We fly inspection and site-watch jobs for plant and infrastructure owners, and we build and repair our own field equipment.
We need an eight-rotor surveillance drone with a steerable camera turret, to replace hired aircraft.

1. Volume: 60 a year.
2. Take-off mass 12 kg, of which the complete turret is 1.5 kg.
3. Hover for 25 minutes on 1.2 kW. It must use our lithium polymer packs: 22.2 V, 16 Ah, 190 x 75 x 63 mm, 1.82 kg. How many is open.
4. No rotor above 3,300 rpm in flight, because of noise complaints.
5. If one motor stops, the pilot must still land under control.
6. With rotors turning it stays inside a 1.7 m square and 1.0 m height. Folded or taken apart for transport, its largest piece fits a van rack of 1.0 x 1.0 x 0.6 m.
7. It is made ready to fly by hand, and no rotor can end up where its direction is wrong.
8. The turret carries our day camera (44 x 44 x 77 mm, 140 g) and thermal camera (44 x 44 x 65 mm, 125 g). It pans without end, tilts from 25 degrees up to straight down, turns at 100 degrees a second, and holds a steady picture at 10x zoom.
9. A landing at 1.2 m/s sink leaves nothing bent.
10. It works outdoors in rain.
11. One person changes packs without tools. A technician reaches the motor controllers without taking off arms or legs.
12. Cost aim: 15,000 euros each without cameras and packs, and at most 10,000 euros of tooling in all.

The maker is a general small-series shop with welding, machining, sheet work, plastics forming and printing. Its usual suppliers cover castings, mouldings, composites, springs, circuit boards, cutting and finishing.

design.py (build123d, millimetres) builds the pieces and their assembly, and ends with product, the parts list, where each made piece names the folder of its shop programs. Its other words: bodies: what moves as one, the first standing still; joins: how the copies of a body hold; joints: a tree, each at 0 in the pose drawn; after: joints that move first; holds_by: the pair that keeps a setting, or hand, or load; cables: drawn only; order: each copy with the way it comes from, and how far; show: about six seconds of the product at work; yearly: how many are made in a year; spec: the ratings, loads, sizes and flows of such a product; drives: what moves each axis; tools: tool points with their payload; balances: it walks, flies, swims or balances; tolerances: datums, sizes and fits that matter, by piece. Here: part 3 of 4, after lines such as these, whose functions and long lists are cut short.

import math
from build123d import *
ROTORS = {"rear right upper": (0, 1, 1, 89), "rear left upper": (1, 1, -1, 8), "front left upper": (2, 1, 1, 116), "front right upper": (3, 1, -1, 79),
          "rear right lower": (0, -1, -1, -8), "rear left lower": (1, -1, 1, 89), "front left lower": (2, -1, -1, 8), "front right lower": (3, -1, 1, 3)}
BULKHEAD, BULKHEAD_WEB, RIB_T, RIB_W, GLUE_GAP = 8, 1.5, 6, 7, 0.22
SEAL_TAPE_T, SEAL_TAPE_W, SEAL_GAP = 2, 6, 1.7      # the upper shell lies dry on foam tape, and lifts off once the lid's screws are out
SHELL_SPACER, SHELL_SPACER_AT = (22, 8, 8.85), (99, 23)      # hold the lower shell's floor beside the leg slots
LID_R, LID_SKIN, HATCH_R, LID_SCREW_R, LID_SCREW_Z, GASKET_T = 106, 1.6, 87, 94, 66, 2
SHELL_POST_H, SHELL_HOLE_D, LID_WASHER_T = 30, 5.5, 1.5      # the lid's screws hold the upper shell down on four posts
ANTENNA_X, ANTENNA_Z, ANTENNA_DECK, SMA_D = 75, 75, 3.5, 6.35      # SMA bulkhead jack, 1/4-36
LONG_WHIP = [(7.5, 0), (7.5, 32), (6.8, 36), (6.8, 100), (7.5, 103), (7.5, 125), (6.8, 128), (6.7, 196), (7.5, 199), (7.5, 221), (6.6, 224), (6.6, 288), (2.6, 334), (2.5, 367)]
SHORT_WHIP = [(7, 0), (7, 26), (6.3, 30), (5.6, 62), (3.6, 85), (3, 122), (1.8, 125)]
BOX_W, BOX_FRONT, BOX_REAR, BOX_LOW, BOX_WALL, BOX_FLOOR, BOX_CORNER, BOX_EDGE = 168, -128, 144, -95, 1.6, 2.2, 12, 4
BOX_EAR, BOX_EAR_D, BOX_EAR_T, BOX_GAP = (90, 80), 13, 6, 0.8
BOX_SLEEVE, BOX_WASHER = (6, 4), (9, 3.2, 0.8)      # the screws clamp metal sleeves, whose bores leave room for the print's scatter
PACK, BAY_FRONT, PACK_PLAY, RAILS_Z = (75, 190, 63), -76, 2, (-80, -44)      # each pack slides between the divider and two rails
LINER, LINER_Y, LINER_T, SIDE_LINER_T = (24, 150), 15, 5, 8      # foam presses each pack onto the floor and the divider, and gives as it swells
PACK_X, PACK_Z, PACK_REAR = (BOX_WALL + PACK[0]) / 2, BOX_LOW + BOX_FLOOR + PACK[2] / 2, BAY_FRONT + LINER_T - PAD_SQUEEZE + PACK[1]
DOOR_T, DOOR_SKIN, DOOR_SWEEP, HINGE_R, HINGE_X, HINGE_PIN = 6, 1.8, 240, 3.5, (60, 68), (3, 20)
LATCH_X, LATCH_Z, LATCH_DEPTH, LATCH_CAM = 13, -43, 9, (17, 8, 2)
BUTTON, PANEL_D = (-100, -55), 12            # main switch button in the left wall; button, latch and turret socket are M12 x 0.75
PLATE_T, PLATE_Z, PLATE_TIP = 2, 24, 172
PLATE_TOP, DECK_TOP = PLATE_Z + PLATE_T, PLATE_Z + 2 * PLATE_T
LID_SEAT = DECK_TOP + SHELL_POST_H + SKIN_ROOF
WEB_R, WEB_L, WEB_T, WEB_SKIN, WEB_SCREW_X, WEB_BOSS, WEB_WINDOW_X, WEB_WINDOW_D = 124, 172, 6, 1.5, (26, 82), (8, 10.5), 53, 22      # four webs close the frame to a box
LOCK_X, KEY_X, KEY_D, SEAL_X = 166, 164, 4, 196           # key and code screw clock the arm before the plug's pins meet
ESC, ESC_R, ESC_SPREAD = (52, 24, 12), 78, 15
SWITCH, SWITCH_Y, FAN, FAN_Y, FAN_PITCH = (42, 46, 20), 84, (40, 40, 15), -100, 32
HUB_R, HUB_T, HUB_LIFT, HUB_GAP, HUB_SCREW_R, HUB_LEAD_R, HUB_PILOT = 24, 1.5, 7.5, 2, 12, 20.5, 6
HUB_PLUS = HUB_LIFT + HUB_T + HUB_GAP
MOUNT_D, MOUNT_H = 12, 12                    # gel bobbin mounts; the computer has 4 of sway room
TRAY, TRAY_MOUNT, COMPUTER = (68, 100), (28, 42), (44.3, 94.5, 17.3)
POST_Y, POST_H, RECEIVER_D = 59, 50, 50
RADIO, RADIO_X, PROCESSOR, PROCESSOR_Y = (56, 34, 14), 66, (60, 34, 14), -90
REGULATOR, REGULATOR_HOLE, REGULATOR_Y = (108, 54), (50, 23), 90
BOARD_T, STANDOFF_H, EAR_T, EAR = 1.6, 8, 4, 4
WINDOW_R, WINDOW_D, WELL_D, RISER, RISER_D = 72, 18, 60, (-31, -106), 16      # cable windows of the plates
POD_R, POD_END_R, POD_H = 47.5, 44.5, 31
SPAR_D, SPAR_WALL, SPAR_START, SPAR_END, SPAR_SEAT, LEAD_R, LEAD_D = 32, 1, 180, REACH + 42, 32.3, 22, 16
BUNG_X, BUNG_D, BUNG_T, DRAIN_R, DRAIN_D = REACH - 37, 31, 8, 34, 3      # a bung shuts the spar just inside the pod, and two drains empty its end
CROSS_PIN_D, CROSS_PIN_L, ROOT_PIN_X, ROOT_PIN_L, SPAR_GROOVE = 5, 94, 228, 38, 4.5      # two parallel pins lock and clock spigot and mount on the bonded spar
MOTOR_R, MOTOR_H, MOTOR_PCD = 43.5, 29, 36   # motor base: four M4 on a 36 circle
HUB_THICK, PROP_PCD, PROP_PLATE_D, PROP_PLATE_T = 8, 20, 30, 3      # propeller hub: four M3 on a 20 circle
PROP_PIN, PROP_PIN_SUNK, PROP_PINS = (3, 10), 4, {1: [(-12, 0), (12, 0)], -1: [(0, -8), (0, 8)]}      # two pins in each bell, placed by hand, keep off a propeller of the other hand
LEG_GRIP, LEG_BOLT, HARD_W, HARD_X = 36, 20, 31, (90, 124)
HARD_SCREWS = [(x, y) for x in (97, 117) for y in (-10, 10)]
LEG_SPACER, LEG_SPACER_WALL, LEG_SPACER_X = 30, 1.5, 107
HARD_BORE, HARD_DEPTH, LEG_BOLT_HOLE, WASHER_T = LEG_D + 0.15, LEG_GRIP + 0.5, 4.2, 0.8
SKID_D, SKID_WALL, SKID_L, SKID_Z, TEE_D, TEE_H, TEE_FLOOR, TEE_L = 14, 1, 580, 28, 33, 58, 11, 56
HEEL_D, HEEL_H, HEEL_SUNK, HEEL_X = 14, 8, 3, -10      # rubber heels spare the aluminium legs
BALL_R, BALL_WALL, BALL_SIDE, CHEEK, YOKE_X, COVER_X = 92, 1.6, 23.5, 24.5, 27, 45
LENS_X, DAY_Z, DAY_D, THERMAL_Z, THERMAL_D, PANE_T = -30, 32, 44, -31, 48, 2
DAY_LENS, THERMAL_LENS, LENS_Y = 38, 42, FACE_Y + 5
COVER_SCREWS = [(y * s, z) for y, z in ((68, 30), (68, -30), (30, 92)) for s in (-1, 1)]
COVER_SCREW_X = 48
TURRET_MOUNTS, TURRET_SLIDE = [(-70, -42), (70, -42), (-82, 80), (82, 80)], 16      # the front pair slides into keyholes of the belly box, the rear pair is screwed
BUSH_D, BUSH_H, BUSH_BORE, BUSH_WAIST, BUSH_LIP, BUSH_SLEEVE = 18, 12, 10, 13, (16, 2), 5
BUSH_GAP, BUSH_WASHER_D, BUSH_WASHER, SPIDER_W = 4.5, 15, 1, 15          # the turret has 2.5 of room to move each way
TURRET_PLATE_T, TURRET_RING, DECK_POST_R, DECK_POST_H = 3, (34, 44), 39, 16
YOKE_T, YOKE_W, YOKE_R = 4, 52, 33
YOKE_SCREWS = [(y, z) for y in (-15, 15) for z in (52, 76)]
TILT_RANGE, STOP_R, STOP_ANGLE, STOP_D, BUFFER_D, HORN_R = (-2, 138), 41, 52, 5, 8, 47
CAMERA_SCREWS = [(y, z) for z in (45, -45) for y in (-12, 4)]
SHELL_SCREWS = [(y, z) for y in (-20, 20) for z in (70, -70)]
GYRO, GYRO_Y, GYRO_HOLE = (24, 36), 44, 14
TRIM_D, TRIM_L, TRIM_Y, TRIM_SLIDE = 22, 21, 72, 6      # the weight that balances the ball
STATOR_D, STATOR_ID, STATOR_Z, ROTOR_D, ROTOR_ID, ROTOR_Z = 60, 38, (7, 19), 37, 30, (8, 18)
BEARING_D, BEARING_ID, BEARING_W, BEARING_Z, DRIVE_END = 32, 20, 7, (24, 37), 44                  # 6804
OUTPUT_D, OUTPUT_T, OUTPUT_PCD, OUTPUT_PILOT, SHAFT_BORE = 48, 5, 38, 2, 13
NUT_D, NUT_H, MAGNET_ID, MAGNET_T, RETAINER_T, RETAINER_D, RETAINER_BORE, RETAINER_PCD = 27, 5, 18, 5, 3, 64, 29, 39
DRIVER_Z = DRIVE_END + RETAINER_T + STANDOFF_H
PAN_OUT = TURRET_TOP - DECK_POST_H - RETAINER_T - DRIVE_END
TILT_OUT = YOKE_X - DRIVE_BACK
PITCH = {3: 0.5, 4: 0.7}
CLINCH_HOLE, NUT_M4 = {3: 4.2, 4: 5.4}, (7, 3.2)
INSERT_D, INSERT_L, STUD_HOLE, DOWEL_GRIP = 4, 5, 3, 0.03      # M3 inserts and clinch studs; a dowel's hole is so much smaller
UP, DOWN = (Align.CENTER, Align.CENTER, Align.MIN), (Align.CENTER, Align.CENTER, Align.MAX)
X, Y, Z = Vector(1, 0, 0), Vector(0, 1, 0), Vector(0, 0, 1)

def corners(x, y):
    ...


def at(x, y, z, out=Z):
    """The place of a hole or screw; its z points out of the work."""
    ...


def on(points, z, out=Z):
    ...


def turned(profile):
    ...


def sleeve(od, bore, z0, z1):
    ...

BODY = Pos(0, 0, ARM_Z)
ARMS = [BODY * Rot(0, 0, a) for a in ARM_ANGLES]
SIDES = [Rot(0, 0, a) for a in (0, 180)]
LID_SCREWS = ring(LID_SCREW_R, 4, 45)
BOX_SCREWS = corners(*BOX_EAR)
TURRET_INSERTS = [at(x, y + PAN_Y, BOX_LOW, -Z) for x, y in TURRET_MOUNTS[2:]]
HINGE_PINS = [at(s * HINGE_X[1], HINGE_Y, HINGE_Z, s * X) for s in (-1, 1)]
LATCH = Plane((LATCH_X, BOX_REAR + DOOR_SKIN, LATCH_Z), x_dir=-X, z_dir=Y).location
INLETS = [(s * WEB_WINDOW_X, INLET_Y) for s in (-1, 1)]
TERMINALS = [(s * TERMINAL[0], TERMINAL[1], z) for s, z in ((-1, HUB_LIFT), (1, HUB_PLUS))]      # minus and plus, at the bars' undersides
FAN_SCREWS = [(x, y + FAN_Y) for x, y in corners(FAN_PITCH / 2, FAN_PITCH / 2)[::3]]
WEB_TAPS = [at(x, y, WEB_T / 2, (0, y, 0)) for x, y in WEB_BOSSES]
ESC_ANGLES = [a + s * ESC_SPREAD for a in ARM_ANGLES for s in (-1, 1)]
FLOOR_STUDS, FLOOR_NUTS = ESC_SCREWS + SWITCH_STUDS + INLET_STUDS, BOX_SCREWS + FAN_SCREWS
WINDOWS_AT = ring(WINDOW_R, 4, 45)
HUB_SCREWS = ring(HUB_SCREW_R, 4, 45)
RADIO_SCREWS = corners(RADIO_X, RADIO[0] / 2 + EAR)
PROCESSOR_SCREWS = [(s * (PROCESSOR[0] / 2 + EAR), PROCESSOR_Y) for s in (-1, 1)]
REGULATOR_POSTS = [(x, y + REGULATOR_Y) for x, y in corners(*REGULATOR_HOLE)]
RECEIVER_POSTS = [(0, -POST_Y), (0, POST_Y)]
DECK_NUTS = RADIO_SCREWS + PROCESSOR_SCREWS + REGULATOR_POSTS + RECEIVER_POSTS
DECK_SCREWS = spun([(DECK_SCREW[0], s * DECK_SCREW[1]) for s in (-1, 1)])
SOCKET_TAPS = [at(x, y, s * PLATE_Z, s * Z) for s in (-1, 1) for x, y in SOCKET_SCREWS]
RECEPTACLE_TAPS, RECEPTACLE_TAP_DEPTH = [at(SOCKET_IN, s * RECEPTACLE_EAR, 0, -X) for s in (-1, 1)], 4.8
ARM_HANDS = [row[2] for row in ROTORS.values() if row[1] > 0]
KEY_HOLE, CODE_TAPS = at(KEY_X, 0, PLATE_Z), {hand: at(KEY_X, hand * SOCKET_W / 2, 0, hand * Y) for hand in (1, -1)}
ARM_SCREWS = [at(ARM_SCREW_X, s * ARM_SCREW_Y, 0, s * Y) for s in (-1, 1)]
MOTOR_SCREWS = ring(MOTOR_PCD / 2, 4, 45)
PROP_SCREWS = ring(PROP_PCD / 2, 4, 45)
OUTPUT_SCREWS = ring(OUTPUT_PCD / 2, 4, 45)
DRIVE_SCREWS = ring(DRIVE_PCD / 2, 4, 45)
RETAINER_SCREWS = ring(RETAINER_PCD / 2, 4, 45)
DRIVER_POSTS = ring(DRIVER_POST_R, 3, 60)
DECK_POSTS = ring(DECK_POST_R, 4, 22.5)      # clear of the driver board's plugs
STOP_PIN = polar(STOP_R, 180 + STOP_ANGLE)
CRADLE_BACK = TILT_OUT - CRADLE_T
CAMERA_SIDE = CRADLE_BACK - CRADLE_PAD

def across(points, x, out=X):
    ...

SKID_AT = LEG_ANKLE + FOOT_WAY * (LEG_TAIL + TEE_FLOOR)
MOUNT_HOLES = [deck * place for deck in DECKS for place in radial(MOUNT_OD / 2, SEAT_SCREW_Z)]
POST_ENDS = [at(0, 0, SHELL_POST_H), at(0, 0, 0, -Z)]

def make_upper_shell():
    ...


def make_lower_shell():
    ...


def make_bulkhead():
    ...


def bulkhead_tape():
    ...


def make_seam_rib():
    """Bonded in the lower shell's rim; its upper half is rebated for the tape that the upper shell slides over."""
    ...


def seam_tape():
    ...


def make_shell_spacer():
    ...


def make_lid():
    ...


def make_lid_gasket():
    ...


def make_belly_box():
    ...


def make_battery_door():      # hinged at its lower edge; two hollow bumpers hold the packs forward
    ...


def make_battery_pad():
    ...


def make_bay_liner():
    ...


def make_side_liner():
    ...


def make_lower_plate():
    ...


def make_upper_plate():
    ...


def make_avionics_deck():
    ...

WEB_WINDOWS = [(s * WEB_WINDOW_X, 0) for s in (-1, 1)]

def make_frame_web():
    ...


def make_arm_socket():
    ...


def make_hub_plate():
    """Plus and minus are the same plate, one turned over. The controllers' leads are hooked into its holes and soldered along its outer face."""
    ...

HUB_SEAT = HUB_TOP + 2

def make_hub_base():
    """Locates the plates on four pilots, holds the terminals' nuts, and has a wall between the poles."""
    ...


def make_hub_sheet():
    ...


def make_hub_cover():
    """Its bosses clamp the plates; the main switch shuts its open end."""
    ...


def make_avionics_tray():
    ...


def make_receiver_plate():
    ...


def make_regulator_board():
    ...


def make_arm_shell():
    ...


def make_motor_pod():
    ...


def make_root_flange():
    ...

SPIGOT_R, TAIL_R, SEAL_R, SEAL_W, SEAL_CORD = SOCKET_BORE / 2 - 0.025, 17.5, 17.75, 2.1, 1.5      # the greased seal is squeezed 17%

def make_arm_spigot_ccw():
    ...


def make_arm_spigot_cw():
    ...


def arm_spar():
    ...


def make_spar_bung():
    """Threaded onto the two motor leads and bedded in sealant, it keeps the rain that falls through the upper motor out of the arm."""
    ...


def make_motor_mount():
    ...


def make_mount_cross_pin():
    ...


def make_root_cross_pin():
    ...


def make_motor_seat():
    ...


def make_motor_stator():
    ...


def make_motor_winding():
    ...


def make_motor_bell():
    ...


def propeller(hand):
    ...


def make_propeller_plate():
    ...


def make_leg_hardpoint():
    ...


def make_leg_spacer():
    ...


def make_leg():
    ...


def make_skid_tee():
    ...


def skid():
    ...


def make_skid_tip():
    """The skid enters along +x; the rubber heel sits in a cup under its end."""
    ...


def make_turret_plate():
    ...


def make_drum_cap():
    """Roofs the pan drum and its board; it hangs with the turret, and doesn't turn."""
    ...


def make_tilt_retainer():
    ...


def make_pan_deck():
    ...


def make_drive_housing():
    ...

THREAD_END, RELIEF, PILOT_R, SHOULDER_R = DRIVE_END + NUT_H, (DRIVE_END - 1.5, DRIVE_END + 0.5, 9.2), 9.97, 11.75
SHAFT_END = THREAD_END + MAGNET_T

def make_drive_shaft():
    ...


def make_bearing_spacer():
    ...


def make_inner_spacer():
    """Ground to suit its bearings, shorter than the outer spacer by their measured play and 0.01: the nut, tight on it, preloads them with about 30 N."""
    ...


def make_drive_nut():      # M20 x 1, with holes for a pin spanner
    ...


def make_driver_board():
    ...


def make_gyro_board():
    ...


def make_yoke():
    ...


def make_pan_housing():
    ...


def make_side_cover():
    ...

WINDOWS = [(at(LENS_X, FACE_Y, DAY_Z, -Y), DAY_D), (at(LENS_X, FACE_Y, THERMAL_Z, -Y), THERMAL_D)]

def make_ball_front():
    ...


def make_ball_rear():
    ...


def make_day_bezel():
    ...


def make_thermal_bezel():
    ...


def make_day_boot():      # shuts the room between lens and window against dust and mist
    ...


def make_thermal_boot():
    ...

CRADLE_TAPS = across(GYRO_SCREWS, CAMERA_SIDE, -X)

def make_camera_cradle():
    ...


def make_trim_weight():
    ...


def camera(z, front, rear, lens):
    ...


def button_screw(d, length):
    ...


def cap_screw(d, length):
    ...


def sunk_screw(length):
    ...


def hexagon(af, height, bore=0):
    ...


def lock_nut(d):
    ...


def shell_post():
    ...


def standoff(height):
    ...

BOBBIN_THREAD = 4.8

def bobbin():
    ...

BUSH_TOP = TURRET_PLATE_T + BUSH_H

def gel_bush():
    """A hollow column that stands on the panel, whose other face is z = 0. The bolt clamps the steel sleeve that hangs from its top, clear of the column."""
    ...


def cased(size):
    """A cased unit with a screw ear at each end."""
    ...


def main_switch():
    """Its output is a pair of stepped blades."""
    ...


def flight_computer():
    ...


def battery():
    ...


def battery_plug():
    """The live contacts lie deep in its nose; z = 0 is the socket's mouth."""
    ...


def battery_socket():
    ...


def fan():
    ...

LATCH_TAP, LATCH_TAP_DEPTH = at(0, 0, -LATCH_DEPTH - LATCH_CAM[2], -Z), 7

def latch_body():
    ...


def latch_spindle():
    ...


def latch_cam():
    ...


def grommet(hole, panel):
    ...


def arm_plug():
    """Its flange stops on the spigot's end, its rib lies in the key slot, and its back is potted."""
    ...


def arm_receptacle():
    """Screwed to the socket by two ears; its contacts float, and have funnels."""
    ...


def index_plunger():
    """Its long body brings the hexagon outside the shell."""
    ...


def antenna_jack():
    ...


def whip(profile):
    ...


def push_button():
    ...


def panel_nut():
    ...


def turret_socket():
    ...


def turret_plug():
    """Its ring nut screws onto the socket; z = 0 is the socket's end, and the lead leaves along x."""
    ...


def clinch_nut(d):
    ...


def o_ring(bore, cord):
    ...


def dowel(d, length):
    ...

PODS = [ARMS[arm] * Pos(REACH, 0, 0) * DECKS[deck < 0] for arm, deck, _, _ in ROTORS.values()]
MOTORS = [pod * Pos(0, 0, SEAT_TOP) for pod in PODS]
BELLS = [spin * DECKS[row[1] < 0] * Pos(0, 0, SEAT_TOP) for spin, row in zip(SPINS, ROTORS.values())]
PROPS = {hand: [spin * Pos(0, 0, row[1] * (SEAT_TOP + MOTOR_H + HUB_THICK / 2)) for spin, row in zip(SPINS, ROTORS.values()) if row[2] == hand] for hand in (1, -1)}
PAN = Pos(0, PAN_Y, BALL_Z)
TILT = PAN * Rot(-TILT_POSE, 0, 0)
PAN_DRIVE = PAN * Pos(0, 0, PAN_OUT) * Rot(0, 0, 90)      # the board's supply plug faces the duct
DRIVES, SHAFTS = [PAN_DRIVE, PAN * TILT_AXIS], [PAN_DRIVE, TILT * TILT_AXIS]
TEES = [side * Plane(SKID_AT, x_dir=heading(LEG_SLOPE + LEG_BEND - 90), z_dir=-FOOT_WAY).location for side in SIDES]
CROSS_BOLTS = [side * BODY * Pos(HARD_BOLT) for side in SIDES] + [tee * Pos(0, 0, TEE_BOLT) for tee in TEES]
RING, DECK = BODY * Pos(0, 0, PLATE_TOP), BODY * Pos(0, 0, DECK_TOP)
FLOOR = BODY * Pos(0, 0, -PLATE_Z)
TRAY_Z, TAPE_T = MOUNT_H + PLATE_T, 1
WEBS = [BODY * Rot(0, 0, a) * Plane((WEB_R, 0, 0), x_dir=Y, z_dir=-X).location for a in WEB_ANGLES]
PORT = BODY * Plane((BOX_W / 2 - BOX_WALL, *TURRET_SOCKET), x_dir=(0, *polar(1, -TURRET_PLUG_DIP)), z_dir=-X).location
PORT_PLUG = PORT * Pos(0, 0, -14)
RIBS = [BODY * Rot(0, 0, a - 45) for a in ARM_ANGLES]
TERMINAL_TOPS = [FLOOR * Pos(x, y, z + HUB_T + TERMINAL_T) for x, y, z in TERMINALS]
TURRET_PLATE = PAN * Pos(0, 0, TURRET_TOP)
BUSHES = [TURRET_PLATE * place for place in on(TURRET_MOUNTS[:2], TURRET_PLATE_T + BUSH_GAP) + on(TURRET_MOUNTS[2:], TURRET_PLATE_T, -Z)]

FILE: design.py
SKID_ENDS = [side * Pos(SKID_AT + Y * s * (SKID_L / 2 + 4)) * Rot(0, 0, s * 90) for side in SIDES for s in (-1, 1)]
ANTENNAS = [BODY * Pos(s * ANTENNA_X, 0, ANTENNA_Z) for s in (-1, 1)]
GYRO_AT = TILT * Plane((CAMERA_SIDE, GYRO_Y, 0), x_dir=-Y, z_dir=-X).location


def each(frames, places, lift=0):
    frames = frames if isinstance(frames, list) else [frames]
    return [frame * place * Pos(0, 0, lift) for frame in frames for place in places]


def stand(places, piece):
    return [place * piece for place in places]


if __name__ == "__main__":
    m3 = {n: button_screw(3, n) for n in (6, 8, 10, 12, 16, 20, 25, 30)}
    m4 = {n: button_screw(4, n) for n in (8, 12, 16)}
    insert = sleeve(INSERT_D, 3, -INSERT_L, 0)
    assembly = Compound(children=[
        BODY * Pos(0, 0, -PLATE_TOP) * make_lower_plate(),  # Lower plate-1
        BODY * Pos(0, 0, PLATE_Z) * make_upper_plate(),  # Upper plate-1
        *stand(each(RING, on(DECK_SCREWS, -PLATE_T, -Z)), clinch_nut(4)),  # Plate clinch nut
        RING * make_avionics_deck(),  # Avionics deck-1
        *stand(each(DECK, on(DECK_SCREWS, 0)), m4[8]),  # Deck screw, nylon patch lock
        *stand(ARMS, make_arm_socket()),  # Arm socket
        *stand(each(ARMS, SOCKET_TAPS[:4], PLATE_T), m3[8]),  # Lower plate screw, thread lock
        *stand(each(ARMS, SOCKET_TAPS[4:], PLATE_T), m3[8]),  # Upper plate screw, thread lock
        *stand(each(ARMS, [KEY_HOLE], -8), dowel(KEY_D, 8)),  # Socket key pin
        *stand([arm * CODE_TAPS[hand] for arm, hand in zip(ARMS, ARM_HANDS)], m3[6]),  # Code screw, thread lock
        *stand(ARMS, arm_receptacle()),  # Arm receptacle
        *stand(each(ARMS, RECEPTACLE_TAPS, 2), m3[6]),  # Receptacle screw, thread lock
        *stand(WEBS, make_frame_web()),  # Frame web
        *stand(each(WEBS, WEB_TAPS[4:], PLATE_T) + each(WEBS, WEB_TAPS[:4], PLATE_T), m3[8]),  # Web screw, thread lock
        *stand(each(WEBS[1], on(WEB_WINDOWS, 0)), grommet(WEB_WINDOW_D, WEB_SKIN)),  # Web grommet
        *stand(each(ARMS, [at(LOCK_X, 0, -PLATE_TOP)]), index_plunger()),  # Arm lock plunger, thread lock
        BODY * make_lower_shell(),  # Lower shell-1
        BODY * make_upper_shell(),  # Upper shell-1
        *stand(ARMS, make_bulkhead()),  # Bulkhead
        *stand(ARMS, bulkhead_tape()),  # Bulkhead seal
        *stand(RIBS, make_seam_rib()),  # Seam rib
        *stand(RIBS, seam_tape()),  # Seam seal
        *stand(each(BODY, on(corners(*SHELL_SPACER_AT), -PLATE_TOP)), make_shell_spacer()),  # Shell spacer
        BODY * make_lid(),  # Lid-1
        BODY * Pos(0, 0, LID_SEAT) * make_lid_gasket(),  # Lid gasket-1
        *stand(each(BODY, on(LID_SCREWS, LID_SCREW_Z)), sleeve(9, 4.1, 0, LID_WASHER_T)),  # Lid sealing washer
        *stand(each(BODY, on(LID_SCREWS, LID_SCREW_Z), LID_WASHER_T), m4[16]),  # Lid screw, nylon patch lock
        *stand(each(DECK, on(LID_SCREWS, 0)), shell_post()),  # Shell post
        *stand(each(DECK, on(LID_SCREWS, -PLATE_T, -Z)), m4[8]),  # Shell post screw, thread lock
        *stand(each(BODY, TURRET_INSERTS), insert),  # Box insert
        *stand(each(ANTENNAS, [Pos(0, 0, -ANTENNA_DECK)]), antenna_jack()),  # Antenna jack
        *stand(ANTENNAS, hexagon(8, 2, SMA_D)),  # Antenna jack nut
        ANTENNAS[0] * Pos(0, 0, 2) * whip(LONG_WHIP),  # Long antenna-1
        ANTENNAS[1] * Pos(0, 0, 2) * whip(SHORT_WHIP),  # Short antenna-1
        *stand([BODY * Pos(s * PACK_X, LINER_Y, -PLATE_TOP - LINER_T) for s in (-1, 1)], make_bay_liner()),  # Bay liner
        *stand([BODY * Plane((s * (BOX_W / 2 - BOX_WALL), LINER_Y, PACK_Z), x_dir=Z, z_dir=-s * X).location for s in (-1, 1)], make_side_liner()),  # Side liner
        BODY * make_belly_box(),  # Belly box-1
        *stand(each(FLOOR, on(FLOOR_NUTS, 0)), clinch_nut(3)),  # Floor clinch nut
        *stand(each(BODY, on(BOX_SCREWS, -PLATE_TOP, -Z)), sleeve(*BOX_SLEEVE, 0, BOX_EAR_T)),  # Box sleeve
        *stand(each(BODY, on(BOX_SCREWS, -PLATE_TOP, -Z), BOX_EAR_T), sleeve(*BOX_WASHER[:2], 0, BOX_WASHER[2])),  # Box washer
        *stand(each(BODY, on(BOX_SCREWS, -PLATE_TOP, -Z), BOX_EAR_T + BOX_WASHER[2]), m3[12]),  # Box screw, thread lock
        BODY * Pos(0, FAN_Y, -PLATE_TOP) * fan(),  # Fan-1
        *stand(each(BODY, on(FAN_SCREWS, -PLATE_TOP - FAN[2], -Z)), m3[20]),  # Fan screw, thread lock
        *stand(each(FLOOR, on(INLETS, 0)), battery_socket()),  # Battery socket
        *stand([BODY * Pos(s * PACK_X, PACK_REAR - PACK[1] / 2, PACK_Z) * Rot(0, 180 * (s < 0), 0) for s in (-1, 1)], battery()),  # Battery
        *stand(each(FLOOR, on(INLETS, 0)), battery_plug()),  # Battery plug
        FLOOR * main_switch(),  # Main switch-1
        BODY * at(-BOX_W / 2, *BUTTON, -X) * push_button(),  # Power button-1
        *stand([BODY * at(BOX_WALL - BOX_W / 2, *BUTTON, X), PORT * at(0, 0, -BOX_WALL, -Z), BODY * LATCH * at(0, 0, -DOOR_SKIN, -Z)], panel_nut()),  # Panel nut, thread lock
        PORT * turret_socket(),  # Turret socket-1
        PORT_PLUG * turret_plug(),  # Turret plug-1
        BODY * make_battery_door(),  # Battery door-1
        *stand([BODY * Pos(s * PACK_X, BAY_FRONT, PACK_Z) * Rot(-90, 0, 0) for s in (-1, 1)], make_battery_pad()),  # Battery pad
        *stand(each(BODY, HINGE_PINS, -HINGE_PIN[1]), dowel(*HINGE_PIN)),  # Hinge pin
        BODY * LATCH * latch_body(),  # Door latch-1
        BODY * LATCH * latch_spindle(),  # Door latch knob-1
        BODY * LATCH * latch_cam(),  # Latch cam-1
        BODY * LATCH * LATCH_TAP * m3[6],  # Latch screw, thread lock-1
        *stand([FLOOR * Rot(0, 0, a) * Pos(ESC_R, 0, 0) for a in ESC_ANGLES], cased(ESC)),  # Speed controller
        *stand(each(FLOOR, on(FLOOR_STUDS, -PLATE_T)), turned([(0, 0), (1.5, 0), (1.5, 11.64), (1.15, 12), (0, 12)])),  # Floor stud
        *stand(each(FLOOR, on(FLOOR_STUDS, EAR_T)), lock_nut(3)),  # Floor nut
        *stand(each(FLOOR, on(HUB_SCREWS, -PLATE_T)), sleeve(CLINCH_HOLE[3], 3, 0, STANDOFF_H)),  # Hub standoff
        FLOOR * make_hub_base(),  # Hub base-1
        *stand([FLOOR * Pos(0, 0, HUB_LIFT + HUB_T) * Rot(0, 180, 0), FLOOR * Pos(0, 0, HUB_PLUS)], make_hub_plate()),  # Hub plate
        FLOOR * Pos(0, 0, HUB_LIFT + HUB_T) * make_hub_sheet(),  # Hub sheet-1
        *stand([FLOOR * Pos(x, y, z - NUT_M4[1]) for x, y, z in TERMINALS], hexagon(*NUT_M4, 4)),  # Terminal nut
        *stand(TERMINAL_TOPS, sleeve(9, 4.3, 0, 1)),  # Terminal spring washer
        *stand(each(TERMINAL_TOPS, [Pos(0, 0, 1)]), cap_screw(4, 10)),  # Terminal screw, thread lock
        FLOOR * make_hub_cover(),  # Hub cover-1
        *stand(each(FLOOR, on(HUB_SCREWS, HUB_SEAT)), cap_screw(3, 16)),  # Hub screw
        FLOOR * Pos(*RISER, -PLATE_T) * grommet(RISER_D, PLATE_T),  # Riser grommet-1
        DECK * Pos(0, 0, -PLATE_T) * grommet(WELL_D, PLATE_T),  # Well grommet-1
        *stand(each(DECK, on(WINDOWS_AT, -PLATE_T)), grommet(WINDOW_D, PLATE_T)),  # Window grommet
        *stand(each(DECK, on(DECK_NUTS, -PLATE_T, -Z)), clinch_nut(3)),  # Deck clinch nut
        *stand(each(DECK, on(corners(*TRAY_MOUNT), 0)), bobbin()),  # Tray isolator
        DECK * Pos(0, 0, MOUNT_H) * make_avionics_tray(),  # Avionics tray-1
        *stand(each(DECK, on(corners(*TRAY_MOUNT), -PLATE_T, -Z) + on(corners(*TRAY_MOUNT), TRAY_Z)), m3[6]),  # Tray screw, thread lock
        DECK * Pos(0, 0, TRAY_Z) * Box(*COMPUTER[:2], TAPE_T, align=UP),  # Computer tape-1
        DECK * Pos(0, 0, TRAY_Z + TAPE_T) * flight_computer(),  # Flight computer-1
        *stand(each(DECK, on(RECEIVER_POSTS, 0)), standoff(POST_H)),  # Receiver post
        DECK * Pos(0, 0, POST_H) * make_receiver_plate(),  # Receiver plate-1
        *stand(each(DECK, on(RECEIVER_POSTS, POST_H + PLATE_T)), m3[6]),  # Receiver plate screw, thread lock
        DECK * Pos(0, 0, POST_H + PLATE_T) * turned([(0, 0), (RECEIVER_D / 2, 0), (RECEIVER_D / 2, 9), (RECEIVER_D / 2 - 4, 13), (0, 13)]),  # Satellite receiver-1

        DECK * Pos(-RADIO_X, 0, 0) * Rot(0, 0, 90) * cased(RADIO),  # Telemetry radio-1
        DECK * Pos(RADIO_X, 0, 0) * Rot(0, 0, 90) * cased(RADIO),  # Video radio-1
        DECK * Pos(0, PROCESSOR_Y, 0) * cased(PROCESSOR),  # Video processor-1
        *stand(each(DECK, on(RADIO_SCREWS + PROCESSOR_SCREWS, EAR_T)), m3[8]),  # Avionics screw, thread lock
        *stand(each(DECK, on(REGULATOR_POSTS, 0)), standoff(STANDOFF_H)),  # Regulator standoff
        DECK * Pos(0, REGULATOR_Y, STANDOFF_H) * make_regulator_board(),  # Regulator board-1
        *stand(each(DECK, on(REGULATOR_POSTS, STANDOFF_H + BOARD_T)), m3[6]),  # Regulator screw, thread lock
        *stand(each(SIDES, [BODY]), make_leg_hardpoint()),  # Leg hardpoint
        *stand(each(SIDES, [BODY * Pos(LEG_SPACER_X, 0, 0)]), make_leg_spacer()),  # Leg spacer
        *stand(each(each(SIDES, [RING]), on(HARD_SCREWS, 0)), cap_screw(4, 60)),  # Hardpoint screw, thread lock
        *stand(SIDES, make_leg()),  # Leg
        *stand(TEES, make_skid_tee()),  # Skid tee
        *stand(each(CROSS_BOLTS, [at(0, s * HARD_W / 2, 0, s * Y) for s in (1, -1)]), sleeve(9, 4.3, 0, WASHER_T)),  # Leg washer
        *stand(each(CROSS_BOLTS, [at(0, HARD_W / 2, 0, Y)], WASHER_T), cap_screw(4, 40)),  # Leg bolt
        *stand(each(CROSS_BOLTS, [at(0, -HARD_W / 2, 0, -Y)], WASHER_T), lock_nut(4)),  # Leg nut
        *stand(each(SIDES, [at(*SKID_AT, Y)]), skid()),  # Skid
        *stand(SKID_ENDS, make_skid_tip()),  # Skid tip
        *stand(each(SKID_ENDS, [Pos(HEEL_X, 0, HEEL_H - SKID_Z)]), turned([(0, 0), (HEEL_D / 2, 0), (HEEL_D / 2 - 1.1, -HEEL_H), (0, -HEEL_H)])),  # Skid heel
        *stand(ARMS, make_arm_shell()),  # Arm shell
        *stand(ARMS, arm_spar()),  # Arm spar
        *stand(each(ARMS, [Plane((BUNG_X - BUNG_T, 0, 0), x_dir=Z, z_dir=X).location]), make_spar_bung()),  # Spar bung
        *stand(ARMS, make_root_flange()),  # Root flange
        *stand(each(ARMS, ARM_SCREWS), m3[10]),  # Arm screw, thread lock
        *stand([arm for arm, hand in zip(ARMS, ARM_HANDS) if hand > 0], make_arm_spigot_ccw()),  # Arm spigot CCW
        *stand([arm for arm, hand in zip(ARMS, ARM_HANDS) if hand < 0], make_arm_spigot_cw()),  # Arm spigot CW
        *stand(each(ARMS, [Pos(ROOT_PIN_X, 0, 0)]), make_root_cross_pin()),  # Root cross pin
        *stand(each(ARMS, [at(SEAL_X, 0, 0, X)]), o_ring(2 * SEAL_R, SEAL_CORD)),  # Spigot seal, greased
        *stand(ARMS, arm_plug()),  # Arm plug
        *stand(PODS[:4], make_motor_pod()),  # Motor pod
        *stand(PODS[:4], make_motor_mount()),  # Motor mount
        *stand(PODS, make_motor_seat()),  # Motor seat
        *stand(each(PODS, MOUNT_HOLES[:3]), m3[6]),  # Seat screw, thread lock
        *stand(PODS[:4], make_mount_cross_pin()),  # Mount cross pin
        *stand(each(PODS, [Pos(-LEAD_R, 0, SPAR_D / 2 - SPAR_GROOVE)]), grommet(LEAD_D, SPAR_GROOVE)),  # Spar grommet
        *stand(MOTORS, make_motor_stator()),  # Motor stator
        *stand(MOTORS, make_motor_winding()),  # Motor winding
        *stand(each(MOTORS, [Pos(0, 0, 2), Pos(0, 0, 17)]), sleeve(21, 12.1, 0, 5)),  # Motor bearing
        *stand(BELLS, make_motor_bell()),  # Motor bell
        *stand([bell * place for bell, row in zip(BELLS, ROTORS.values()) for place in on(PROP_PINS[row[2]], MOTOR_H - PROP_PIN_SUNK)], dowel(*PROP_PIN)),  # Propeller pin
        *stand(each(PODS, on(MOTOR_SCREWS, POD_H, -Z)), m4[8]),  # Motor screw, thread lock
        *stand(PROPS[1], propeller(1)),  # Propeller CCW
        *stand(PROPS[-1], propeller(-1)),  # Propeller CW
        *stand(each(BELLS, [Pos(0, 0, MOTOR_H + HUB_THICK)]), make_propeller_plate()),  # Propeller plate
        *stand(each(BELLS, on(PROP_SCREWS, MOTOR_H + HUB_THICK + PROP_PLATE_T)), m3[16]),  # Propeller screw, thread lock
        TURRET_PLATE * make_turret_plate(),  # Turret plate-1
        PAN * make_drum_cap(),  # Drum cap-1
        *stand(BUSHES, gel_bush()),  # Turret bush
        *stand(each(BUSHES, [Pos(0, 0, BUSH_TOP)]), sleeve(BUSH_WASHER_D, 3.2, 0, BUSH_WASHER)),  # Bush washer
        *stand(each(TURRET_PLATE, on(TURRET_MOUNTS[:2], 0, -Z)), m3[30]),  # Bush bolt
        *stand(each(BUSHES[:2], [Pos(0, 0, BUSH_TOP + BUSH_WASHER)]), lock_nut(3)),  # Bush nut
        *stand(each(BUSHES[2:], [Pos(0, 0, BUSH_TOP + BUSH_WASHER)]), m3[25]),  # Turret screw, nylon patch lock
        *stand(each(TURRET_PLATE, on(DECK_POSTS, TURRET_PLATE_T)), sunk_screw(8)),  # Turret plate screw, thread lock
        *stand(each(TURRET_PLATE, on(DECK_POSTS, -DECK_POST_H)), standoff(DECK_POST_H)),  # Deck post, thread lock
        PAN_DRIVE * Pos(0, 0, DRIVE_END) * make_pan_deck(),  # Pan deck-1
        DRIVES[1] * Pos(0, 0, DRIVE_END) * make_tilt_retainer(),  # Tilt retainer-1
        *stand(each(DRIVES, on(RETAINER_SCREWS, DRIVE_END + RETAINER_T)), m3[8]),  # Retainer screw, thread lock
        *stand(DRIVES, make_drive_housing()),  # Drive housing
        *stand(DRIVES, sleeve(STATOR_D, STATOR_ID, *STATOR_Z)),  # Torque motor stator
        *stand(SHAFTS, sleeve(ROTOR_D, ROTOR_ID, *ROTOR_Z)),  # Torque motor rotor
        *stand(SHAFTS, make_drive_shaft()),  # Drive shaft
        *stand(each(DRIVES, [Pos(0, 0, z) for z in BEARING_Z]), sleeve(BEARING_D, 24.2, 0, BEARING_W)),  # Bearing outer ring
        *stand(each(SHAFTS, [Pos(0, 0, z) for z in BEARING_Z]), sleeve(23.8, BEARING_ID, 0, BEARING_W)),  # Bearing inner ring
        *stand(each(DRIVES, [Pos(0, 0, BEARING_Z[0] + BEARING_W)]), make_bearing_spacer()),  # Bearing spacer
        *stand(each(SHAFTS, [Pos(0, 0, BEARING_Z[0] + BEARING_W)]), make_inner_spacer()),  # Inner spacer
        *stand(each(SHAFTS, [Pos(0, 0, DRIVE_END)]), make_drive_nut()),  # Drive nut, thread lock
        *stand(SHAFTS, sleeve(NUT_D, MAGNET_ID, THREAD_END, SHAFT_END)),  # Encoder magnet
        *stand(each(DRIVES, on(DRIVER_POSTS, DRIVE_END + RETAINER_T)), standoff(STANDOFF_H)),  # Driver standoff
        *stand(each(DRIVES, [Pos(0, 0, DRIVER_Z)]), make_driver_board()),  # Driver board
        *stand(each(DRIVES, on(DRIVER_POSTS, DRIVER_Z + BOARD_T)), m3[6]),  # Driver screw, thread lock
        PAN_DRIVE * Pos(0, 0, DRIVER_Z + BOARD_T) * turned([(0, -20), (6.1, -20), (6.1, 0), (9.5, 0), (9.5, 1.5), (0, 1.5)]),  # Slip ring stator-1
        PAN_DRIVE * Pos(0, 0, DRIVER_Z + BOARD_T) * sleeve(5, 0, -26, -20.1),  # Slip ring rotor-1
        PAN_DRIVE * Pos(0, 0, DRIVER_Z + BOARD_T) * sleeve(SHAFT_BORE + 0.4, 5, -25.5, -21.5),  # Slip ring bush-1
        PAN * make_yoke(),  # Yoke-1
        *stand(each(PAN, on(OUTPUT_SCREWS, PAN_OUT - YOKE_T, -Z) + across(DRIVE_SCREWS, YOKE_X + YOKE_T)), m3[8]),  # Yoke screw, thread lock
        PAN * make_pan_housing(),  # Pan housing-1
        *stand(each(PAN, across(YOKE_SCREWS, CHEEK, -X)), sunk_screw(6)),  # Pan housing screw, thread lock
        *stand(each(PAN, across(COVER_SCREWS, COVER_X)), insert),  # Cover insert
        PAN * make_side_cover(),  # Side cover-1
        *stand(each(PAN, across(COVER_SCREWS, COVER_SCREW_X)), m3[8]),  # Cover screw, thread lock
        TILT * make_camera_cradle(),  # Camera cradle-1
        *stand(each(TILT, across(OUTPUT_SCREWS, CRADLE_BACK, -X)), m3[8]),  # Cradle screw, thread lock
        TILT * at(CAMERA_SIDE, *STOP_PIN, X) * dowel(STOP_D, 40),  # Stop pin-1
        TILT * at(YOKE_X - 1, *STOP_PIN, X) * sleeve(BUFFER_D, STOP_D, 0, 6),  # Stop buffer-1
        TILT * camera(DAY_Z, -36, 24, DAY_LENS),  # Day camera-1
        TILT * camera(THERMAL_Z, -22, 12, THERMAL_LENS),  # Thermal camera-1
        TILT * at(LENS_X, LENS_Y, DAY_Z, -Y) * make_day_boot(),  # Day boot-1
        TILT * at(LENS_X, LENS_Y, THERMAL_Z, -Y) * make_thermal_boot(),  # Thermal boot-1
        TILT * at(CRADLE_BACK, TRIM_Y, 0, -X) * make_trim_weight(),  # Trim weight-1
        TILT * at(TILT_OUT, TRIM_Y, 0, X) * m4[12],  # Trim screw, thread lock-1
        *stand(each(TILT, across(CAMERA_SCREWS, TILT_OUT)), m3[16]),  # Camera screw, thread lock
        GYRO_AT * make_gyro_board(),  # Gyro board-1
        *stand(each(TILT, CRADLE_TAPS, BOARD_T), m3[6]),  # Gyro screw, thread lock
        TILT * make_ball_front(),  # Ball front shell-1
        TILT * make_ball_rear(),  # Ball rear shell-1
        *stand(each(TILT, across(SHELL_SCREWS, CRADLE_BACK)), insert),  # Ball insert
        *stand(each(TILT, across(SHELL_SCREWS, TILT_OUT)), m3[8]),  # Ball shell screw, thread lock
        TILT * WINDOWS[0][0] * sleeve(DAY_D, 0, -PANE_T, 0),  # Day window-1
        TILT * WINDOWS[1][0] * sleeve(THERMAL_D, 0, -PANE_T, 0),  # Thermal window-1
        TILT * WINDOWS[0][0] * make_day_bezel(),  # Day bezel-1
        TILT * WINDOWS[1][0] * make_thermal_bezel(),  # Thermal bezel-1
    ])


# ================================================================ product
def copies(name, last, first=1):
    return [f"{name}-{k}" for k in range(first, last + 1)]


def nth(name, k, count):
    """The copies that belong to the k-th arm, rotor, leg or drive."""
    return copies(name, (k + 1) * count, k * count + 1)


def point(frame, p):
    return [round(v, 3) for v in (frame * Pos(*p)).position]


def way(frame, direction):
    return [round(v, 6) for v in ((frame * Pos(*direction)).position - frame.position).normalized()]


def put(names, direction, travel=30, frame=BODY):
    return {"put": [names] if isinstance(names, str) else names, "from": way(frame, direction), "travel": travel}


def group(name, first, *steps):
    return {"group": name, "steps": [{"put": [first]}, *steps]}


def cable(d, finish, *runs):
    """runs: (body, frame, [(point, direction), ...])"""
    return {"d": d, "finish": finish, "through": [[body, point(frame, p), way(frame, v)] for body, frame, spots in runs for p, v in spots]}


def made(folder, material, finish, **more):
    return {"folder": folder, "material": material, "finish": finish, **more}


def unit(name, grams, finish="black plastic", material="PA6", threads=()):
    return {"bought": name, "grams": grams, "finish": finish, "material": material, **({"threads": list(threads)} if threads else {})}


def thread(place, d, length, pitch=None, male=False):
    return {"male": male, "d": d, "pitch": pitch or PITCH[d], "from": point(place, (0, 0, 0)), "to": point(place, (0, 0, -length))}


def screws(size, *names, finish="blackened steel"):
    return {name: {"bought": size, "finish": finish} for name in names}


def post(height, grams):
    return unit(f"hex standoff M3x{height}, male-female, aluminium", grams, "aluminium", ALU, [thread(at(0, 0, height), 3, 6.5), thread(at(0, 0, 0), 3, 5, male=True)])


ALU, SHEET = "aluminium 6061-T6", "aluminium 5052-H32"
GLOSS, SHINY, GREY, BLACK, BRIGHT = "#15181d paint", "#15181d plastic", "#474b69 paint", "#1b1c20 anodised", "aluminium"
MOTOR = "brushless outrunner motor 87 x 29, 36N42P, 170 rpm/V, 24 V 700 W, 0.9 N m lasting, 1.5 N m peak, bell drilled for pins"
TORQUE_MOTOR = "frameless torque motor 60 x 12 with 14 magnets, 12 V 6 W, 0.2 N m lasting, 0.5 N m peak"
BATTERY = "lithium polymer battery 6S 22.2 V 16 Ah 15C, with protection board, thermistor, pull loop and leads"
SLIP_RING = "capsule slip ring 12 mm, 12 ways of 2 A, for HD video"
LATCH_UNIT = "quarter-turn wing latch M12 x 0.75, with detent spring"
BOBBIN_THREADS = [thread(end, 3, BOBBIN_THREAD) for end in (at(0, 0, MOUNT_H), at(0, 0, 0, -Z))]
SMA_PITCH = 0.706

pieces = {
    "Lower plate": made("lower_plate", ALU, BLACK), "Upper plate": made("upper_plate", ALU, BLACK), "Arm socket": made("arm_socket", ALU, BLACK),
    "Lower shell": made("lower_shell", "ASA", SHINY), "Upper shell": made("upper_shell", "ASA", SHINY), "Lid": made("lid", "PA12", GLOSS),
    "Bulkhead": made("bulkhead", "PA12", "black plastic"), "Seam rib": made("seam_rib", "PA12", "black plastic"), "Motor pod": made("motor_pod", "PA12", GLOSS),
    "Shell spacer": made("shell_spacer", "PA12", "black plastic"), "Mount cross pin": made("mount_cross_pin", ALU, BLACK), "Root cross pin": made("root_cross_pin", ALU, BLACK),
    "Frame web": made("frame_web", ALU, BLACK), "Drum cap": made("drum_cap", "PA12", GREY), "Trim weight": made("trim_weight", "brass C360", "brass"),
    "Day bezel": made("day_bezel", "PA12", "black plastic"), "Thermal bezel": made("thermal_bezel", "PA12", "black plastic"),
    "Day boot": made("day_boot", "foam", "black foam"), "Thermal boot": made("thermal_boot", "foam", "black foam"),
    "Avionics deck": made("avionics_deck", ALU, BLACK), "Inner spacer": made("inner_spacer", "stainless steel 303", "steel"), "Spar bung": made("spar_bung", "foam", "black foam"),
    "Hub base": made("hub_base", "PA12", "black plastic"), "Hub cover": made("hub_cover", "PA12", "black plastic"), "Hub sheet": made("hub_sheet", "PET", "white plastic"),
    # Gasket, bungs and boots are closed-cell EPDM; the pads and liners are soft open-cell polyurethane
    "Lid gasket": made("lid_gasket", "foam", "black foam"), "Belly box": made("belly_box", "PA12", GLOSS), "Battery door": made("battery_door", "PA12", GLOSS),
    "Battery pad": made("battery_pad", "foam", "black foam"), "Hub plate": made("hub_plate", "copper", "tin"), "Avionics tray": made("avionics_tray", ALU, BLACK),
    "Bay liner": made("bay_liner", "foam", "black foam"), "Side liner": made("side_liner", "foam", "black foam"),
    "Receiver plate": made("receiver_plate", ALU, BLACK), "Regulator board": made("regulator_board", "FR4", "green"),
    "Leg hardpoint": made("leg_hardpoint", ALU, BLACK), "Leg spacer": made("leg_spacer", ALU, BLACK), "Leg": made("leg", ALU, BLACK),
    "Skid tee": made("skid_tee", "PA12", GLOSS), "Skid tip": made("skid_tip", "PA12", GLOSS),
    "Arm shell": made("arm_shell", "PA12", GLOSS), "Root flange": made("root_flange", ALU, BRIGHT),
    "Arm spigot CCW": made("arm_spigot_ccw", ALU, BRIGHT), "Arm spigot CW": made("arm_spigot_cw", ALU, BRIGHT),
    "Motor mount": made("motor_mount", ALU, BLACK), "Motor seat": made("motor_seat", ALU, BLACK),
    "Propeller plate": made("propeller_plate", ALU, BRIGHT), "Turret plate": made("turret_plate", ALU, BLACK), "Pan deck": made("pan_deck", ALU, BLACK),
    "Tilt retainer": made("tilt_retainer", ALU, BLACK), "Drive housing": made("drive_housing", ALU, BLACK), "Bearing spacer": made("bearing_spacer", ALU, BRIGHT),
    "Drive shaft": made("drive_shaft", ALU, BRIGHT, threads=[thread(at(0, 0, THREAD_END), BEARING_ID, THREAD_END - RELIEF[1], 1, male=True)]),
    "Drive nut, thread lock": made("drive_nut", "brass C360", "brass", threads=[thread(at(0, 0, NUT_H), BEARING_ID, NUT_H, 1)]),
    "Driver board": made("driver_board", "FR4", "green"), "Gyro board": made("gyro_board", "FR4", "green"), "Yoke": made("yoke", SHEET, BLACK),
    "Pan housing": made("pan_housing", "PA12", GREY), "Side cover": made("side_cover", "PA12", GREY), "Camera cradle": made("camera_cradle", ALU, BLACK),
    "Ball front shell": made("ball_front", "PA12", GREY), "Ball rear shell": made("ball_rear", "PA12", GREY),
    "Arm spar": unit(f"carbon tube {SPAR_D} x {SPAR_D - 2 * SPAR_WALL}, intermediate modulus, wrapped at 0 and 45 degrees to 120 GPa, cut to {SPAR_END - SPAR_START} and drilled", 65, "#15181d plastic", "carbon fibre"),
    "Skid": unit(f"carbon tube {SKID_D} x {SKID_D - 2 * SKID_WALL}, gloss, cut to {SKID_L}", 37, SHINY, "carbon fibre"),
    "Skid heel": {"bought": f"FOOT {HEEL_D}x{HEEL_H}"},
    "Motor stator": unit(MOTOR, 75, BLACK, ALU, [thread(p, 4, 7) for p in on(MOTOR_SCREWS, 0, -Z)]),
    "Motor winding": unit(MOTOR, 70, "copper", "copper"),
    "Motor bearing": unit(MOTOR, 6, "steel", "bearing steel 100Cr6"),
    "Motor bell": unit(MOTOR, 83, BLACK, ALU, [thread(p, 3, 6) for p in on(PROP_SCREWS, MOTOR_H)]),
    "Propeller CCW": unit("carbon propeller 28 x 9.2 inch, CCW, drilled for pins 24 apart", 90, "#20252d paint", "carbon fibre"),
    "Propeller CW": unit("carbon propeller 28 x 9.2 inch, CW, drilled for pins 16 apart", 90, "#20252d paint", "carbon fibre"),
    "Speed controller": unit("brushless speed controller, 6S 26 V 40 A, on a heat plate", 30, BLACK, ALU),
    "Battery": unit(BATTERY, 1820, "dark grey plastic"),
    "Battery plug": unit("AS150U anti-spark plug, 70 A lasting, 140 A peak", 12), "Battery socket": unit("AS150U panel socket, 70 A lasting, 140 A peak", 14),
    "Main switch": unit("solid-state main switch 6S 250 A, self-holding, with on/off controller, bolted terminals, two inputs fused at 150 A, precharge, current sensor, 5 V supply and two taps fused at 5 A", 85, BLACK, ALU),
    "Power button": unit("sealed momentary push button switch M12 x 0.75, 24 V 2 A", 5, BLACK, ALU, [thread(at(0, 0, 0), PANEL_D, 14, 0.75, male=True)]),
    "Panel nut, thread lock": unit("panel nut M12 x 0.75", 1, "steel", "stainless steel 303", [thread(at(0, 0, 2.5), PANEL_D, 2.5, 0.75)]),
    "Turret socket": unit("sealed round panel socket M12 x 0.75, 17 poles of 2 A", 6, BLACK, ALU, [thread(at(0, 0, 0), PANEL_D, 14, 0.75, male=True)]),
    "Turret plug": unit("sealed round elbow plug with ring nut M12 x 0.75, 17 poles of 2 A", 9, BLACK, ALU, [thread(at(0, 0, 6), PANEL_D, 6, 0.75)]),
    "Fan": unit("sealed axial fan 40 x 40 x 15, 12 V 3 W", 25),
    "Door latch": unit(LATCH_UNIT, 3, BLACK, ALU, [thread(at(0, 0, 0), PANEL_D, LATCH_DEPTH - 0.2, 0.75, male=True)]),
    "Door latch knob": unit(LATCH_UNIT, 3, BLACK, ALU, [thread(LATCH_TAP, 3, LATCH_TAP_DEPTH)]),
    "Latch cam": unit(f"cam for a quarter-turn latch, reach {LATCH_CAM[0]}", 2.3, "steel", "stainless steel 304"),
    "Flight computer": unit("flight computer 5 V 3 W, three inertial units and barometer", 75, "dark grey plastic"),
    "Satellite receiver": unit("GNSS receiver with compass and patch antenna, 5 V 0.5 W", 35),
    "Telemetry radio": unit("telemetry and control radio 900 MHz, 5 V 3 W", 35, BRIGHT, ALU),
    "Video radio": unit("digital video radio 2.4 GHz, 12 V 6 W", 50, BRIGHT, ALU),
    "Video processor": unit("video processor and tracker, 12 V 5 W", 45, BLACK, ALU),
    "Antenna jack": unit("SMA bulkhead jack, 1/4-36, with O-ring seal", 3, "brass", "stainless steel 303", [thread(at(0, 0, 11), SMA_D, 11, SMA_PITCH, male=True)]),
    "Antenna jack nut": unit("SMA panel nut, 1/4-36", 0.5, "blackened steel", "stainless steel 303", [thread(at(0, 0, 2), SMA_D, 2, SMA_PITCH)]),
    "Long antenna": unit("whip antenna 900 MHz, 368 long, SMA", 38, "black rubber", "TPU", [thread(at(0, 0, 7), SMA_D, 7, SMA_PITCH)]),
    "Short antenna": unit("whip antenna 2.4 GHz, 126 long, SMA", 12, "black rubber", "TPU", [thread(at(0, 0, 7), SMA_D, 7, SMA_PITCH)]),
    "Arm receptacle": unit("round panel receptacle with floating contacts, 6 poles of 35 A", 17), "Arm plug": unit("round keyed plug, 6 poles of 35 A", 16),
    "Arm lock plunger, thread lock": unit("spring index plunger M8 x 0.75, long body, tapered pin", 17, "black plastic", "stainless steel 303", [thread(at(0, 0, 6.6), 8, 6.6, 0.75, male=True)]),
    "Spigot seal, greased": {"bought": "ORING 35x1.5", "material": "rubber EPDM"}, "Socket key pin": {"bought": "ISO2338 4x8"}, "Propeller pin": {"bought": "ISO2338 3x10", "finish": "stainless steel"}, "Stop pin": {"bought": "ISO2338 5x40"}, "Hinge pin": {"bought": "ISO2338 3x20"},
    "Stop buffer": unit("rubber buffer sleeve 8 x 5 x 6", 0.3, "black rubber", "rubber EPDM"),
    **{name: unit(f"rubber grommet for a hole of {hole} in a panel of {panel}", grams, "black rubber", "rubber EPDM")
       for name, hole, panel, grams in (("Spar grommet", LEAD_D, SPAR_GROOVE, 0.6), ("Window grommet", WINDOW_D, PLATE_T, 0.6),
                                        ("Riser grommet", RISER_D, PLATE_T, 0.5), ("Well grommet", WELL_D, PLATE_T, 2.6), ("Web grommet", WEB_WINDOW_D, WEB_SKIN, 0.9))},
    "Lid sealing washer": unit("sealing washer M4, 9 x 1.5, stainless with bonded EPDM", 0.3, "blackened steel", "stainless steel 303"),
    "Slip ring bush": unit("rubber bush 13.4 x 5 x 4", 0.6, "black rubber", "rubber EPDM"),
    "Computer tape": unit("double-sided foam tape, 1 thick", 1, "grey foam", "foam"),
    # The tray rings at about 21 Hz on its mounts, under the rotors' 33 turns a second in hover.
    "Tray isolator": unit("silicone gel bobbin mount 12 x 12, M3 female-female, 0.5 N/mm", 3.5, "black rubber", "silicone", BOBBIN_THREADS),
    "Turret bush": unit(f"hollow silicone gel damper {BUSH_D} x {BUSH_H} with steel sleeve, for a hole of {BUSH_WAIST} in a panel of 3, 4 N/mm along and 1.1 across", 4.6, "black rubber", "silicone"),
    "Bush washer": unit("washer 3.2 x 15 x 1", 1.3, "steel", "stainless steel 304"), "Deck post, thread lock": post(DECK_POST_H, 1.1),
    "Receiver post": post(POST_H, 3.5), "Regulator standoff": post(STANDOFF_H, 0.6), "Driver standoff": post(STANDOFF_H, 0.6),
    "Box sleeve": unit("aluminium spacer sleeve 6 x 4 x 6", 0.25, BRIGHT, ALU), "Box washer": unit("large washer ISO 7093 M3, 3.2 x 9 x 0.8", 0.35, "steel", "stainless steel 304"),
    "Terminal spring washer": unit("conical spring washer DIN 6796 M4, 4.3 x 9 x 1", 0.4, "steel", "spring steel"), "Terminal nut": {"bought": "ISO4032 M4"},
    "Seam seal": unit(f"self-adhesive closed-cell EPDM foam tape {RIB_T / 2:g} x {SEAL_TAPE_T}", 0.2, "black foam", "foam"),
    "Bulkhead seal": unit(f"self-adhesive closed-cell EPDM foam tape {SEAL_TAPE_W} x {SEAL_TAPE_T}", 0.2, "black foam", "foam"),
    "Hub screw": unit("insulating PEEK cap screw M3x16", 0.2, "white plastic", "PPS-GF40", [thread(at(0, 0, 0), 3, 16, male=True)]),
    "Torque motor stator": unit(TORQUE_MOTOR, 85, "copper", "electrical steel M270-35A"), "Torque motor rotor": unit(TORQUE_MOTOR, 26, "steel", "steel C45"),
    "Bearing outer ring": {"bought": "BEARING 6804"}, "Bearing inner ring": {"bought": "BEARING 6804"},
    "Encoder magnet": unit("four-pole ring magnet 27 x 18 x 5 for an absolute encoder, magnetised radially", 12, "nickel", "neodymium"),
    "Slip ring stator": unit(SLIP_RING, 8.5), "Slip ring rotor": unit(SLIP_RING, 0.5),
    "Day camera": unit("zoom block camera 10x, full HD, 12 V 3 W", 140, BLACK, ALU, [thread(p, 3, 8) for p in across(CAMERA_SCREWS[:2], CAMERA_SIDE)]),
    "Thermal camera": unit("thermal camera core 640 x 512 with 25 mm lens, 12 V 1.5 W", 125, BLACK, ALU, [thread(p, 3, 8) for p in across(CAMERA_SCREWS[2:], CAMERA_SIDE)]),
    "Day window": unit("coated glass window 44 x 2", 7.6, "#0a0b10 plastic", "glass"), "Thermal window": unit("germanium window 48 x 2, hard carbon coated", 19, "#0a0b10 plastic", "glass"),
    "Shell post": unit(f"hex standoff M4x{SHELL_POST_H}, female-female, aluminium", 3, BRIGHT, ALU, [thread(end, 4, 10) for end in POST_ENDS]),
    "Floor stud": {"bought": "STUD M3x12"}, "Floor nut": {"bought": "ISO10511 M3"}, "Bush nut": {"bought": "ISO10511 M3"}, "Hub standoff": {"bought": "STANDOFF M3x8"},
    "Deck clinch nut": {"bought": "CLINCH M3"}, "Floor clinch nut": {"bought": "CLINCH M3"}, "Plate clinch nut": {"bought": "CLINCH M4"},
    "Leg washer": {"bought": "ISO7089 M4", "finish": "blackened steel"},
    **{name: {"bought": "INSERT M3x5"} for name in ("Box insert", "Cover insert", "Ball insert")},
    **screws("ISO7380 M3x6", "Seat screw, thread lock", "Receiver plate screw, thread lock", "Regulator screw, thread lock", "Driver screw, thread lock", "Gyro screw, thread lock",
             "Tray screw, thread lock", "Code screw, thread lock", "Receptacle screw, thread lock", "Latch screw, thread lock"),
    **screws("ISO7380 M3x8", "Lower plate screw, thread lock", "Upper plate screw, thread lock", "Web screw, thread lock", "Avionics screw, thread lock", "Retainer screw, thread lock",
             "Yoke screw, thread lock", "Cradle screw, thread lock", "Cover screw, thread lock", "Ball shell screw, thread lock"),
    **screws("ISO7380 M3x12", "Box screw, thread lock"), **screws("ISO7380 M3x10", "Arm screw, thread lock", finish="stainless steel"),
    **screws("ISO7380 M3x20", "Fan screw, thread lock"), **screws("ISO7380 M3x25", "Turret screw, nylon patch lock"), **screws("ISO7380 M3x30", "Bush bolt"),
    **screws("ISO7380 M4x12", "Trim screw, thread lock"), **screws("ISO4762 M4x10", "Terminal screw, thread lock"),
    **screws("ISO7380 M3x16", "Propeller screw, thread lock", "Camera screw, thread lock"),
    **screws("ISO10642 M3x8", "Turret plate screw, thread lock"), **screws("ISO10642 M3x6", "Pan housing screw, thread lock"),
    **screws("ISO7380 M4x8", "Shell post screw, thread lock", "Motor screw, thread lock", "Deck screw, nylon patch lock"), **screws("ISO7380 M4x16", "Lid screw, nylon patch lock"),
    **screws("ISO4762 M4x60", "Hardpoint screw, thread lock"), **screws("ISO4762 M4x40", "Leg bolt"), **screws("ISO10511 M4", "Leg nut"),
}

PROP_COPIES = [f"Propeller {'CCW' if row[2] > 0 else 'CW'}-{sum(r[2] == row[2] for r in list(ROTORS.values())[:k + 1])}" for k, row in enumerate(ROTORS.values())]
ROTOR_NAMES = [f"{name} rotor" for name in ROTORS]
SPIGOT_COPIES = [f"Arm spigot {'CCW' if hand > 0 else 'CW'}-{ARM_HANDS[:k + 1].count(hand)}" for k, hand in enumerate(ARM_HANDS)]


def turning(k):
    return [f"{name}-{k + 1}" for name in ("Drive shaft", "Torque motor rotor", "Inner spacer", "Drive nut, thread lock", "Encoder magnet")] + nth("Bearing inner ring", k, 2)


bodies = {
    "frame": ["Lower plate-1"],
    **{name: [f"Motor bell-{k + 1}", PROP_COPIES[k], f"Propeller plate-{k + 1}", *nth("Propeller pin", k, 2), *nth("Propeller screw, thread lock", k, 4)] for k, name in enumerate(ROTOR_NAMES)},
    "pan": [*turning(0), "Slip ring rotor-1", "Slip ring bush-1", "Yoke-1", "Pan housing-1", "Side cover-1", "Drive housing-2", "Torque motor stator-2", "Bearing spacer-2", "Tilt retainer-1", "Driver board-2",
            *nth("Bearing outer ring", 1, 2), *nth("Retainer screw, thread lock", 1, 4), *nth("Driver standoff", 1, 3), *nth("Driver screw, thread lock", 1, 3),
            *copies("Yoke screw, thread lock", 8), *copies("Pan housing screw, thread lock", 4), *copies("Cover insert", 6), *copies("Cover screw, thread lock", 6)],
    "ball": [*turning(1), "Camera cradle-1", "Stop pin-1", "Stop buffer-1", "Day camera-1", "Thermal camera-1", "Gyro board-1", "Ball front shell-1", "Ball rear shell-1",
             "Day window-1", "Thermal window-1", "Day bezel-1", "Thermal bezel-1", "Day boot-1", "Thermal boot-1", "Trim weight-1", "Trim screw, thread lock-1",
             *copies("Cradle screw, thread lock", 4), *copies("Camera screw, thread lock", 4), *copies("Gyro screw, thread lock", 2), *copies("Ball insert", 4), *copies("Ball shell screw, thread lock", 4)],
    "door": ["Battery door-1", "Door latch-1", "Panel nut, thread lock-3"],
    "latch": ["Door latch knob-1", "Latch cam-1", "Latch screw, thread lock-1"],
}

joins = [
    ["Computer tape-1", "Avionics tray-1", "glue"], ["Flight computer-1", "Computer tape-1", "glue"], ["Satellite receiver-1", "Receiver plate-1", "glue"],
    *[[f"{name}-{k}", host, "glue"] for k in (1, 2) for name, host in (("Battery pad", "Belly box-1"), ("Bay liner", "Lower plate-1"), ("Side liner", "Belly box-1"), ("Hinge pin", "Belly box-1"))],
    *[[f"Battery plug-{k}", f"Battery socket-{k}", "press"] for k in (1, 2)],      # the contacts are sprung
    *[[f"{eye} {name}-1", host, "glue"] for eye in ("Day", "Thermal") for name, host in (("window", "Ball front shell-1"), ("bezel", "Ball front shell-1"), ("boot", f"{eye} camera-1"))],
    ["Stop pin-1", "Camera cradle-1", "press"], ["Stop buffer-1", "Stop pin-1", "glue"],
    *[[f"{a}-{k}", f"{b}-{k}", "glue"] for k in range(1, 5) for a, b in (("Bulkhead seal", "Bulkhead"), ("Seam seal", "Seam rib"), ("Spar bung", "Arm spar"))],
    *[[name, "Belly box-1", "glue"] for name in copies("Box sleeve", 4)],
    # The turret's seams are bedded in a polysulphide sealant that peels for service.
    ["Ball rear shell-1", "Ball front shell-1", "glue"], ["Side cover-1", "Pan housing-1", "glue"], ["Drum cap-1", "Turret plate-1", "glue"],
    # The slip ring is bedded in silicone, and lifts out with its board.
    ["Slip ring stator-1", "Driver board-1", "glue"], ["Slip ring bush-1", "Slip ring rotor-1", "glue"], ["Slip ring bush-1", "Drive shaft-1", "press"],
    # The epoxy's glass beads keep carbon and anodised aluminium apart.
    *[[f"{name}-{k}", spigot, "glue"] for k, spigot in enumerate(SPIGOT_COPIES, 1) for name in ("Arm plug", "Root flange", "Arm spar", "Root cross pin")],
    *[[f"{a}-{k}", f"{b}-{k}", "glue"] for k in range(1, 5) for a, b in (("Arm shell", "Arm spar"), ("Motor mount", "Arm spar"), ("Motor pod", "Motor mount"), ("Bulkhead", "Arm socket"),
                                                                        ("Mount cross pin", "Motor mount"), ("Skid heel", "Skid tip"))],
    *[["Lower shell-1", name, "glue"] for name in copies("Bulkhead", 4) + copies("Seam rib", 4) + copies("Shell spacer", 4)],
    *[[name, "Lower plate-1", "glue"] for name in copies("Shell spacer", 4)],
    *[[name, "Lower plate-1", "press"] for name in copies("Floor stud", len(FLOOR_STUDS)) + copies("Floor clinch nut", len(FLOOR_NUTS)) + copies("Hub standoff", 4)],      # clinched, after anodising
    *[[name, "Upper plate-1", "press"] for name in copies("Plate clinch nut", len(DECK_SCREWS))], *[[name, "Avionics deck-1", "press"] for name in copies("Deck clinch nut", len(DECK_NUTS))],
    *[[f"Socket key pin-{k}", f"Arm socket-{k}", "press"] for k in range(1, 5)],
    *[[name, f"Motor bell-{k + 1}", "glue"] for k in range(len(ROTORS)) for name in nth("Propeller pin", k, 2)],      # pressing them in would load the motor's bearings
    *[[name, f"Skid-{k + 1}", "glue"] for k in (0, 1) for name in (f"Skid tee-{k + 1}", *nth("Skid tip", k, 2))],
    *[[f"{a}-{k}", f"{b}-{k}", "glue"] for k in (1, 2) for a, b in (("Torque motor stator", "Drive housing"), ("Torque motor rotor", "Drive shaft"), ("Encoder magnet", "Drive nut, thread lock"))],
    # The outer rings are push fits, clamped by the retainer
    *[[name, f"Drive housing-{k + 1}", "press"] for k in (0, 1) for name in nth("Bearing outer ring", k, 2)],
    # The inserts are knurled and melted in
    *[[name, host, "press"] for names, host in ((copies("Box insert", 2), "Belly box-1"), (copies("Cover insert", 6), "Pan housing-1"),
                                                (copies("Ball insert", 2), "Ball front shell-1"), (copies("Ball insert", 4, 3), "Ball rear shell-1")) for name in names],
]


def bolt_steps(n, side):
    return [put(f"Leg washer-{2 * n - 1}", Y, 15, side), put(f"Leg bolt-{n}", Y, 45, side), put(f"Leg washer-{2 * n}", -Y, 15, side), put(f"Leg nut-{n}", -Y, 15, side)]
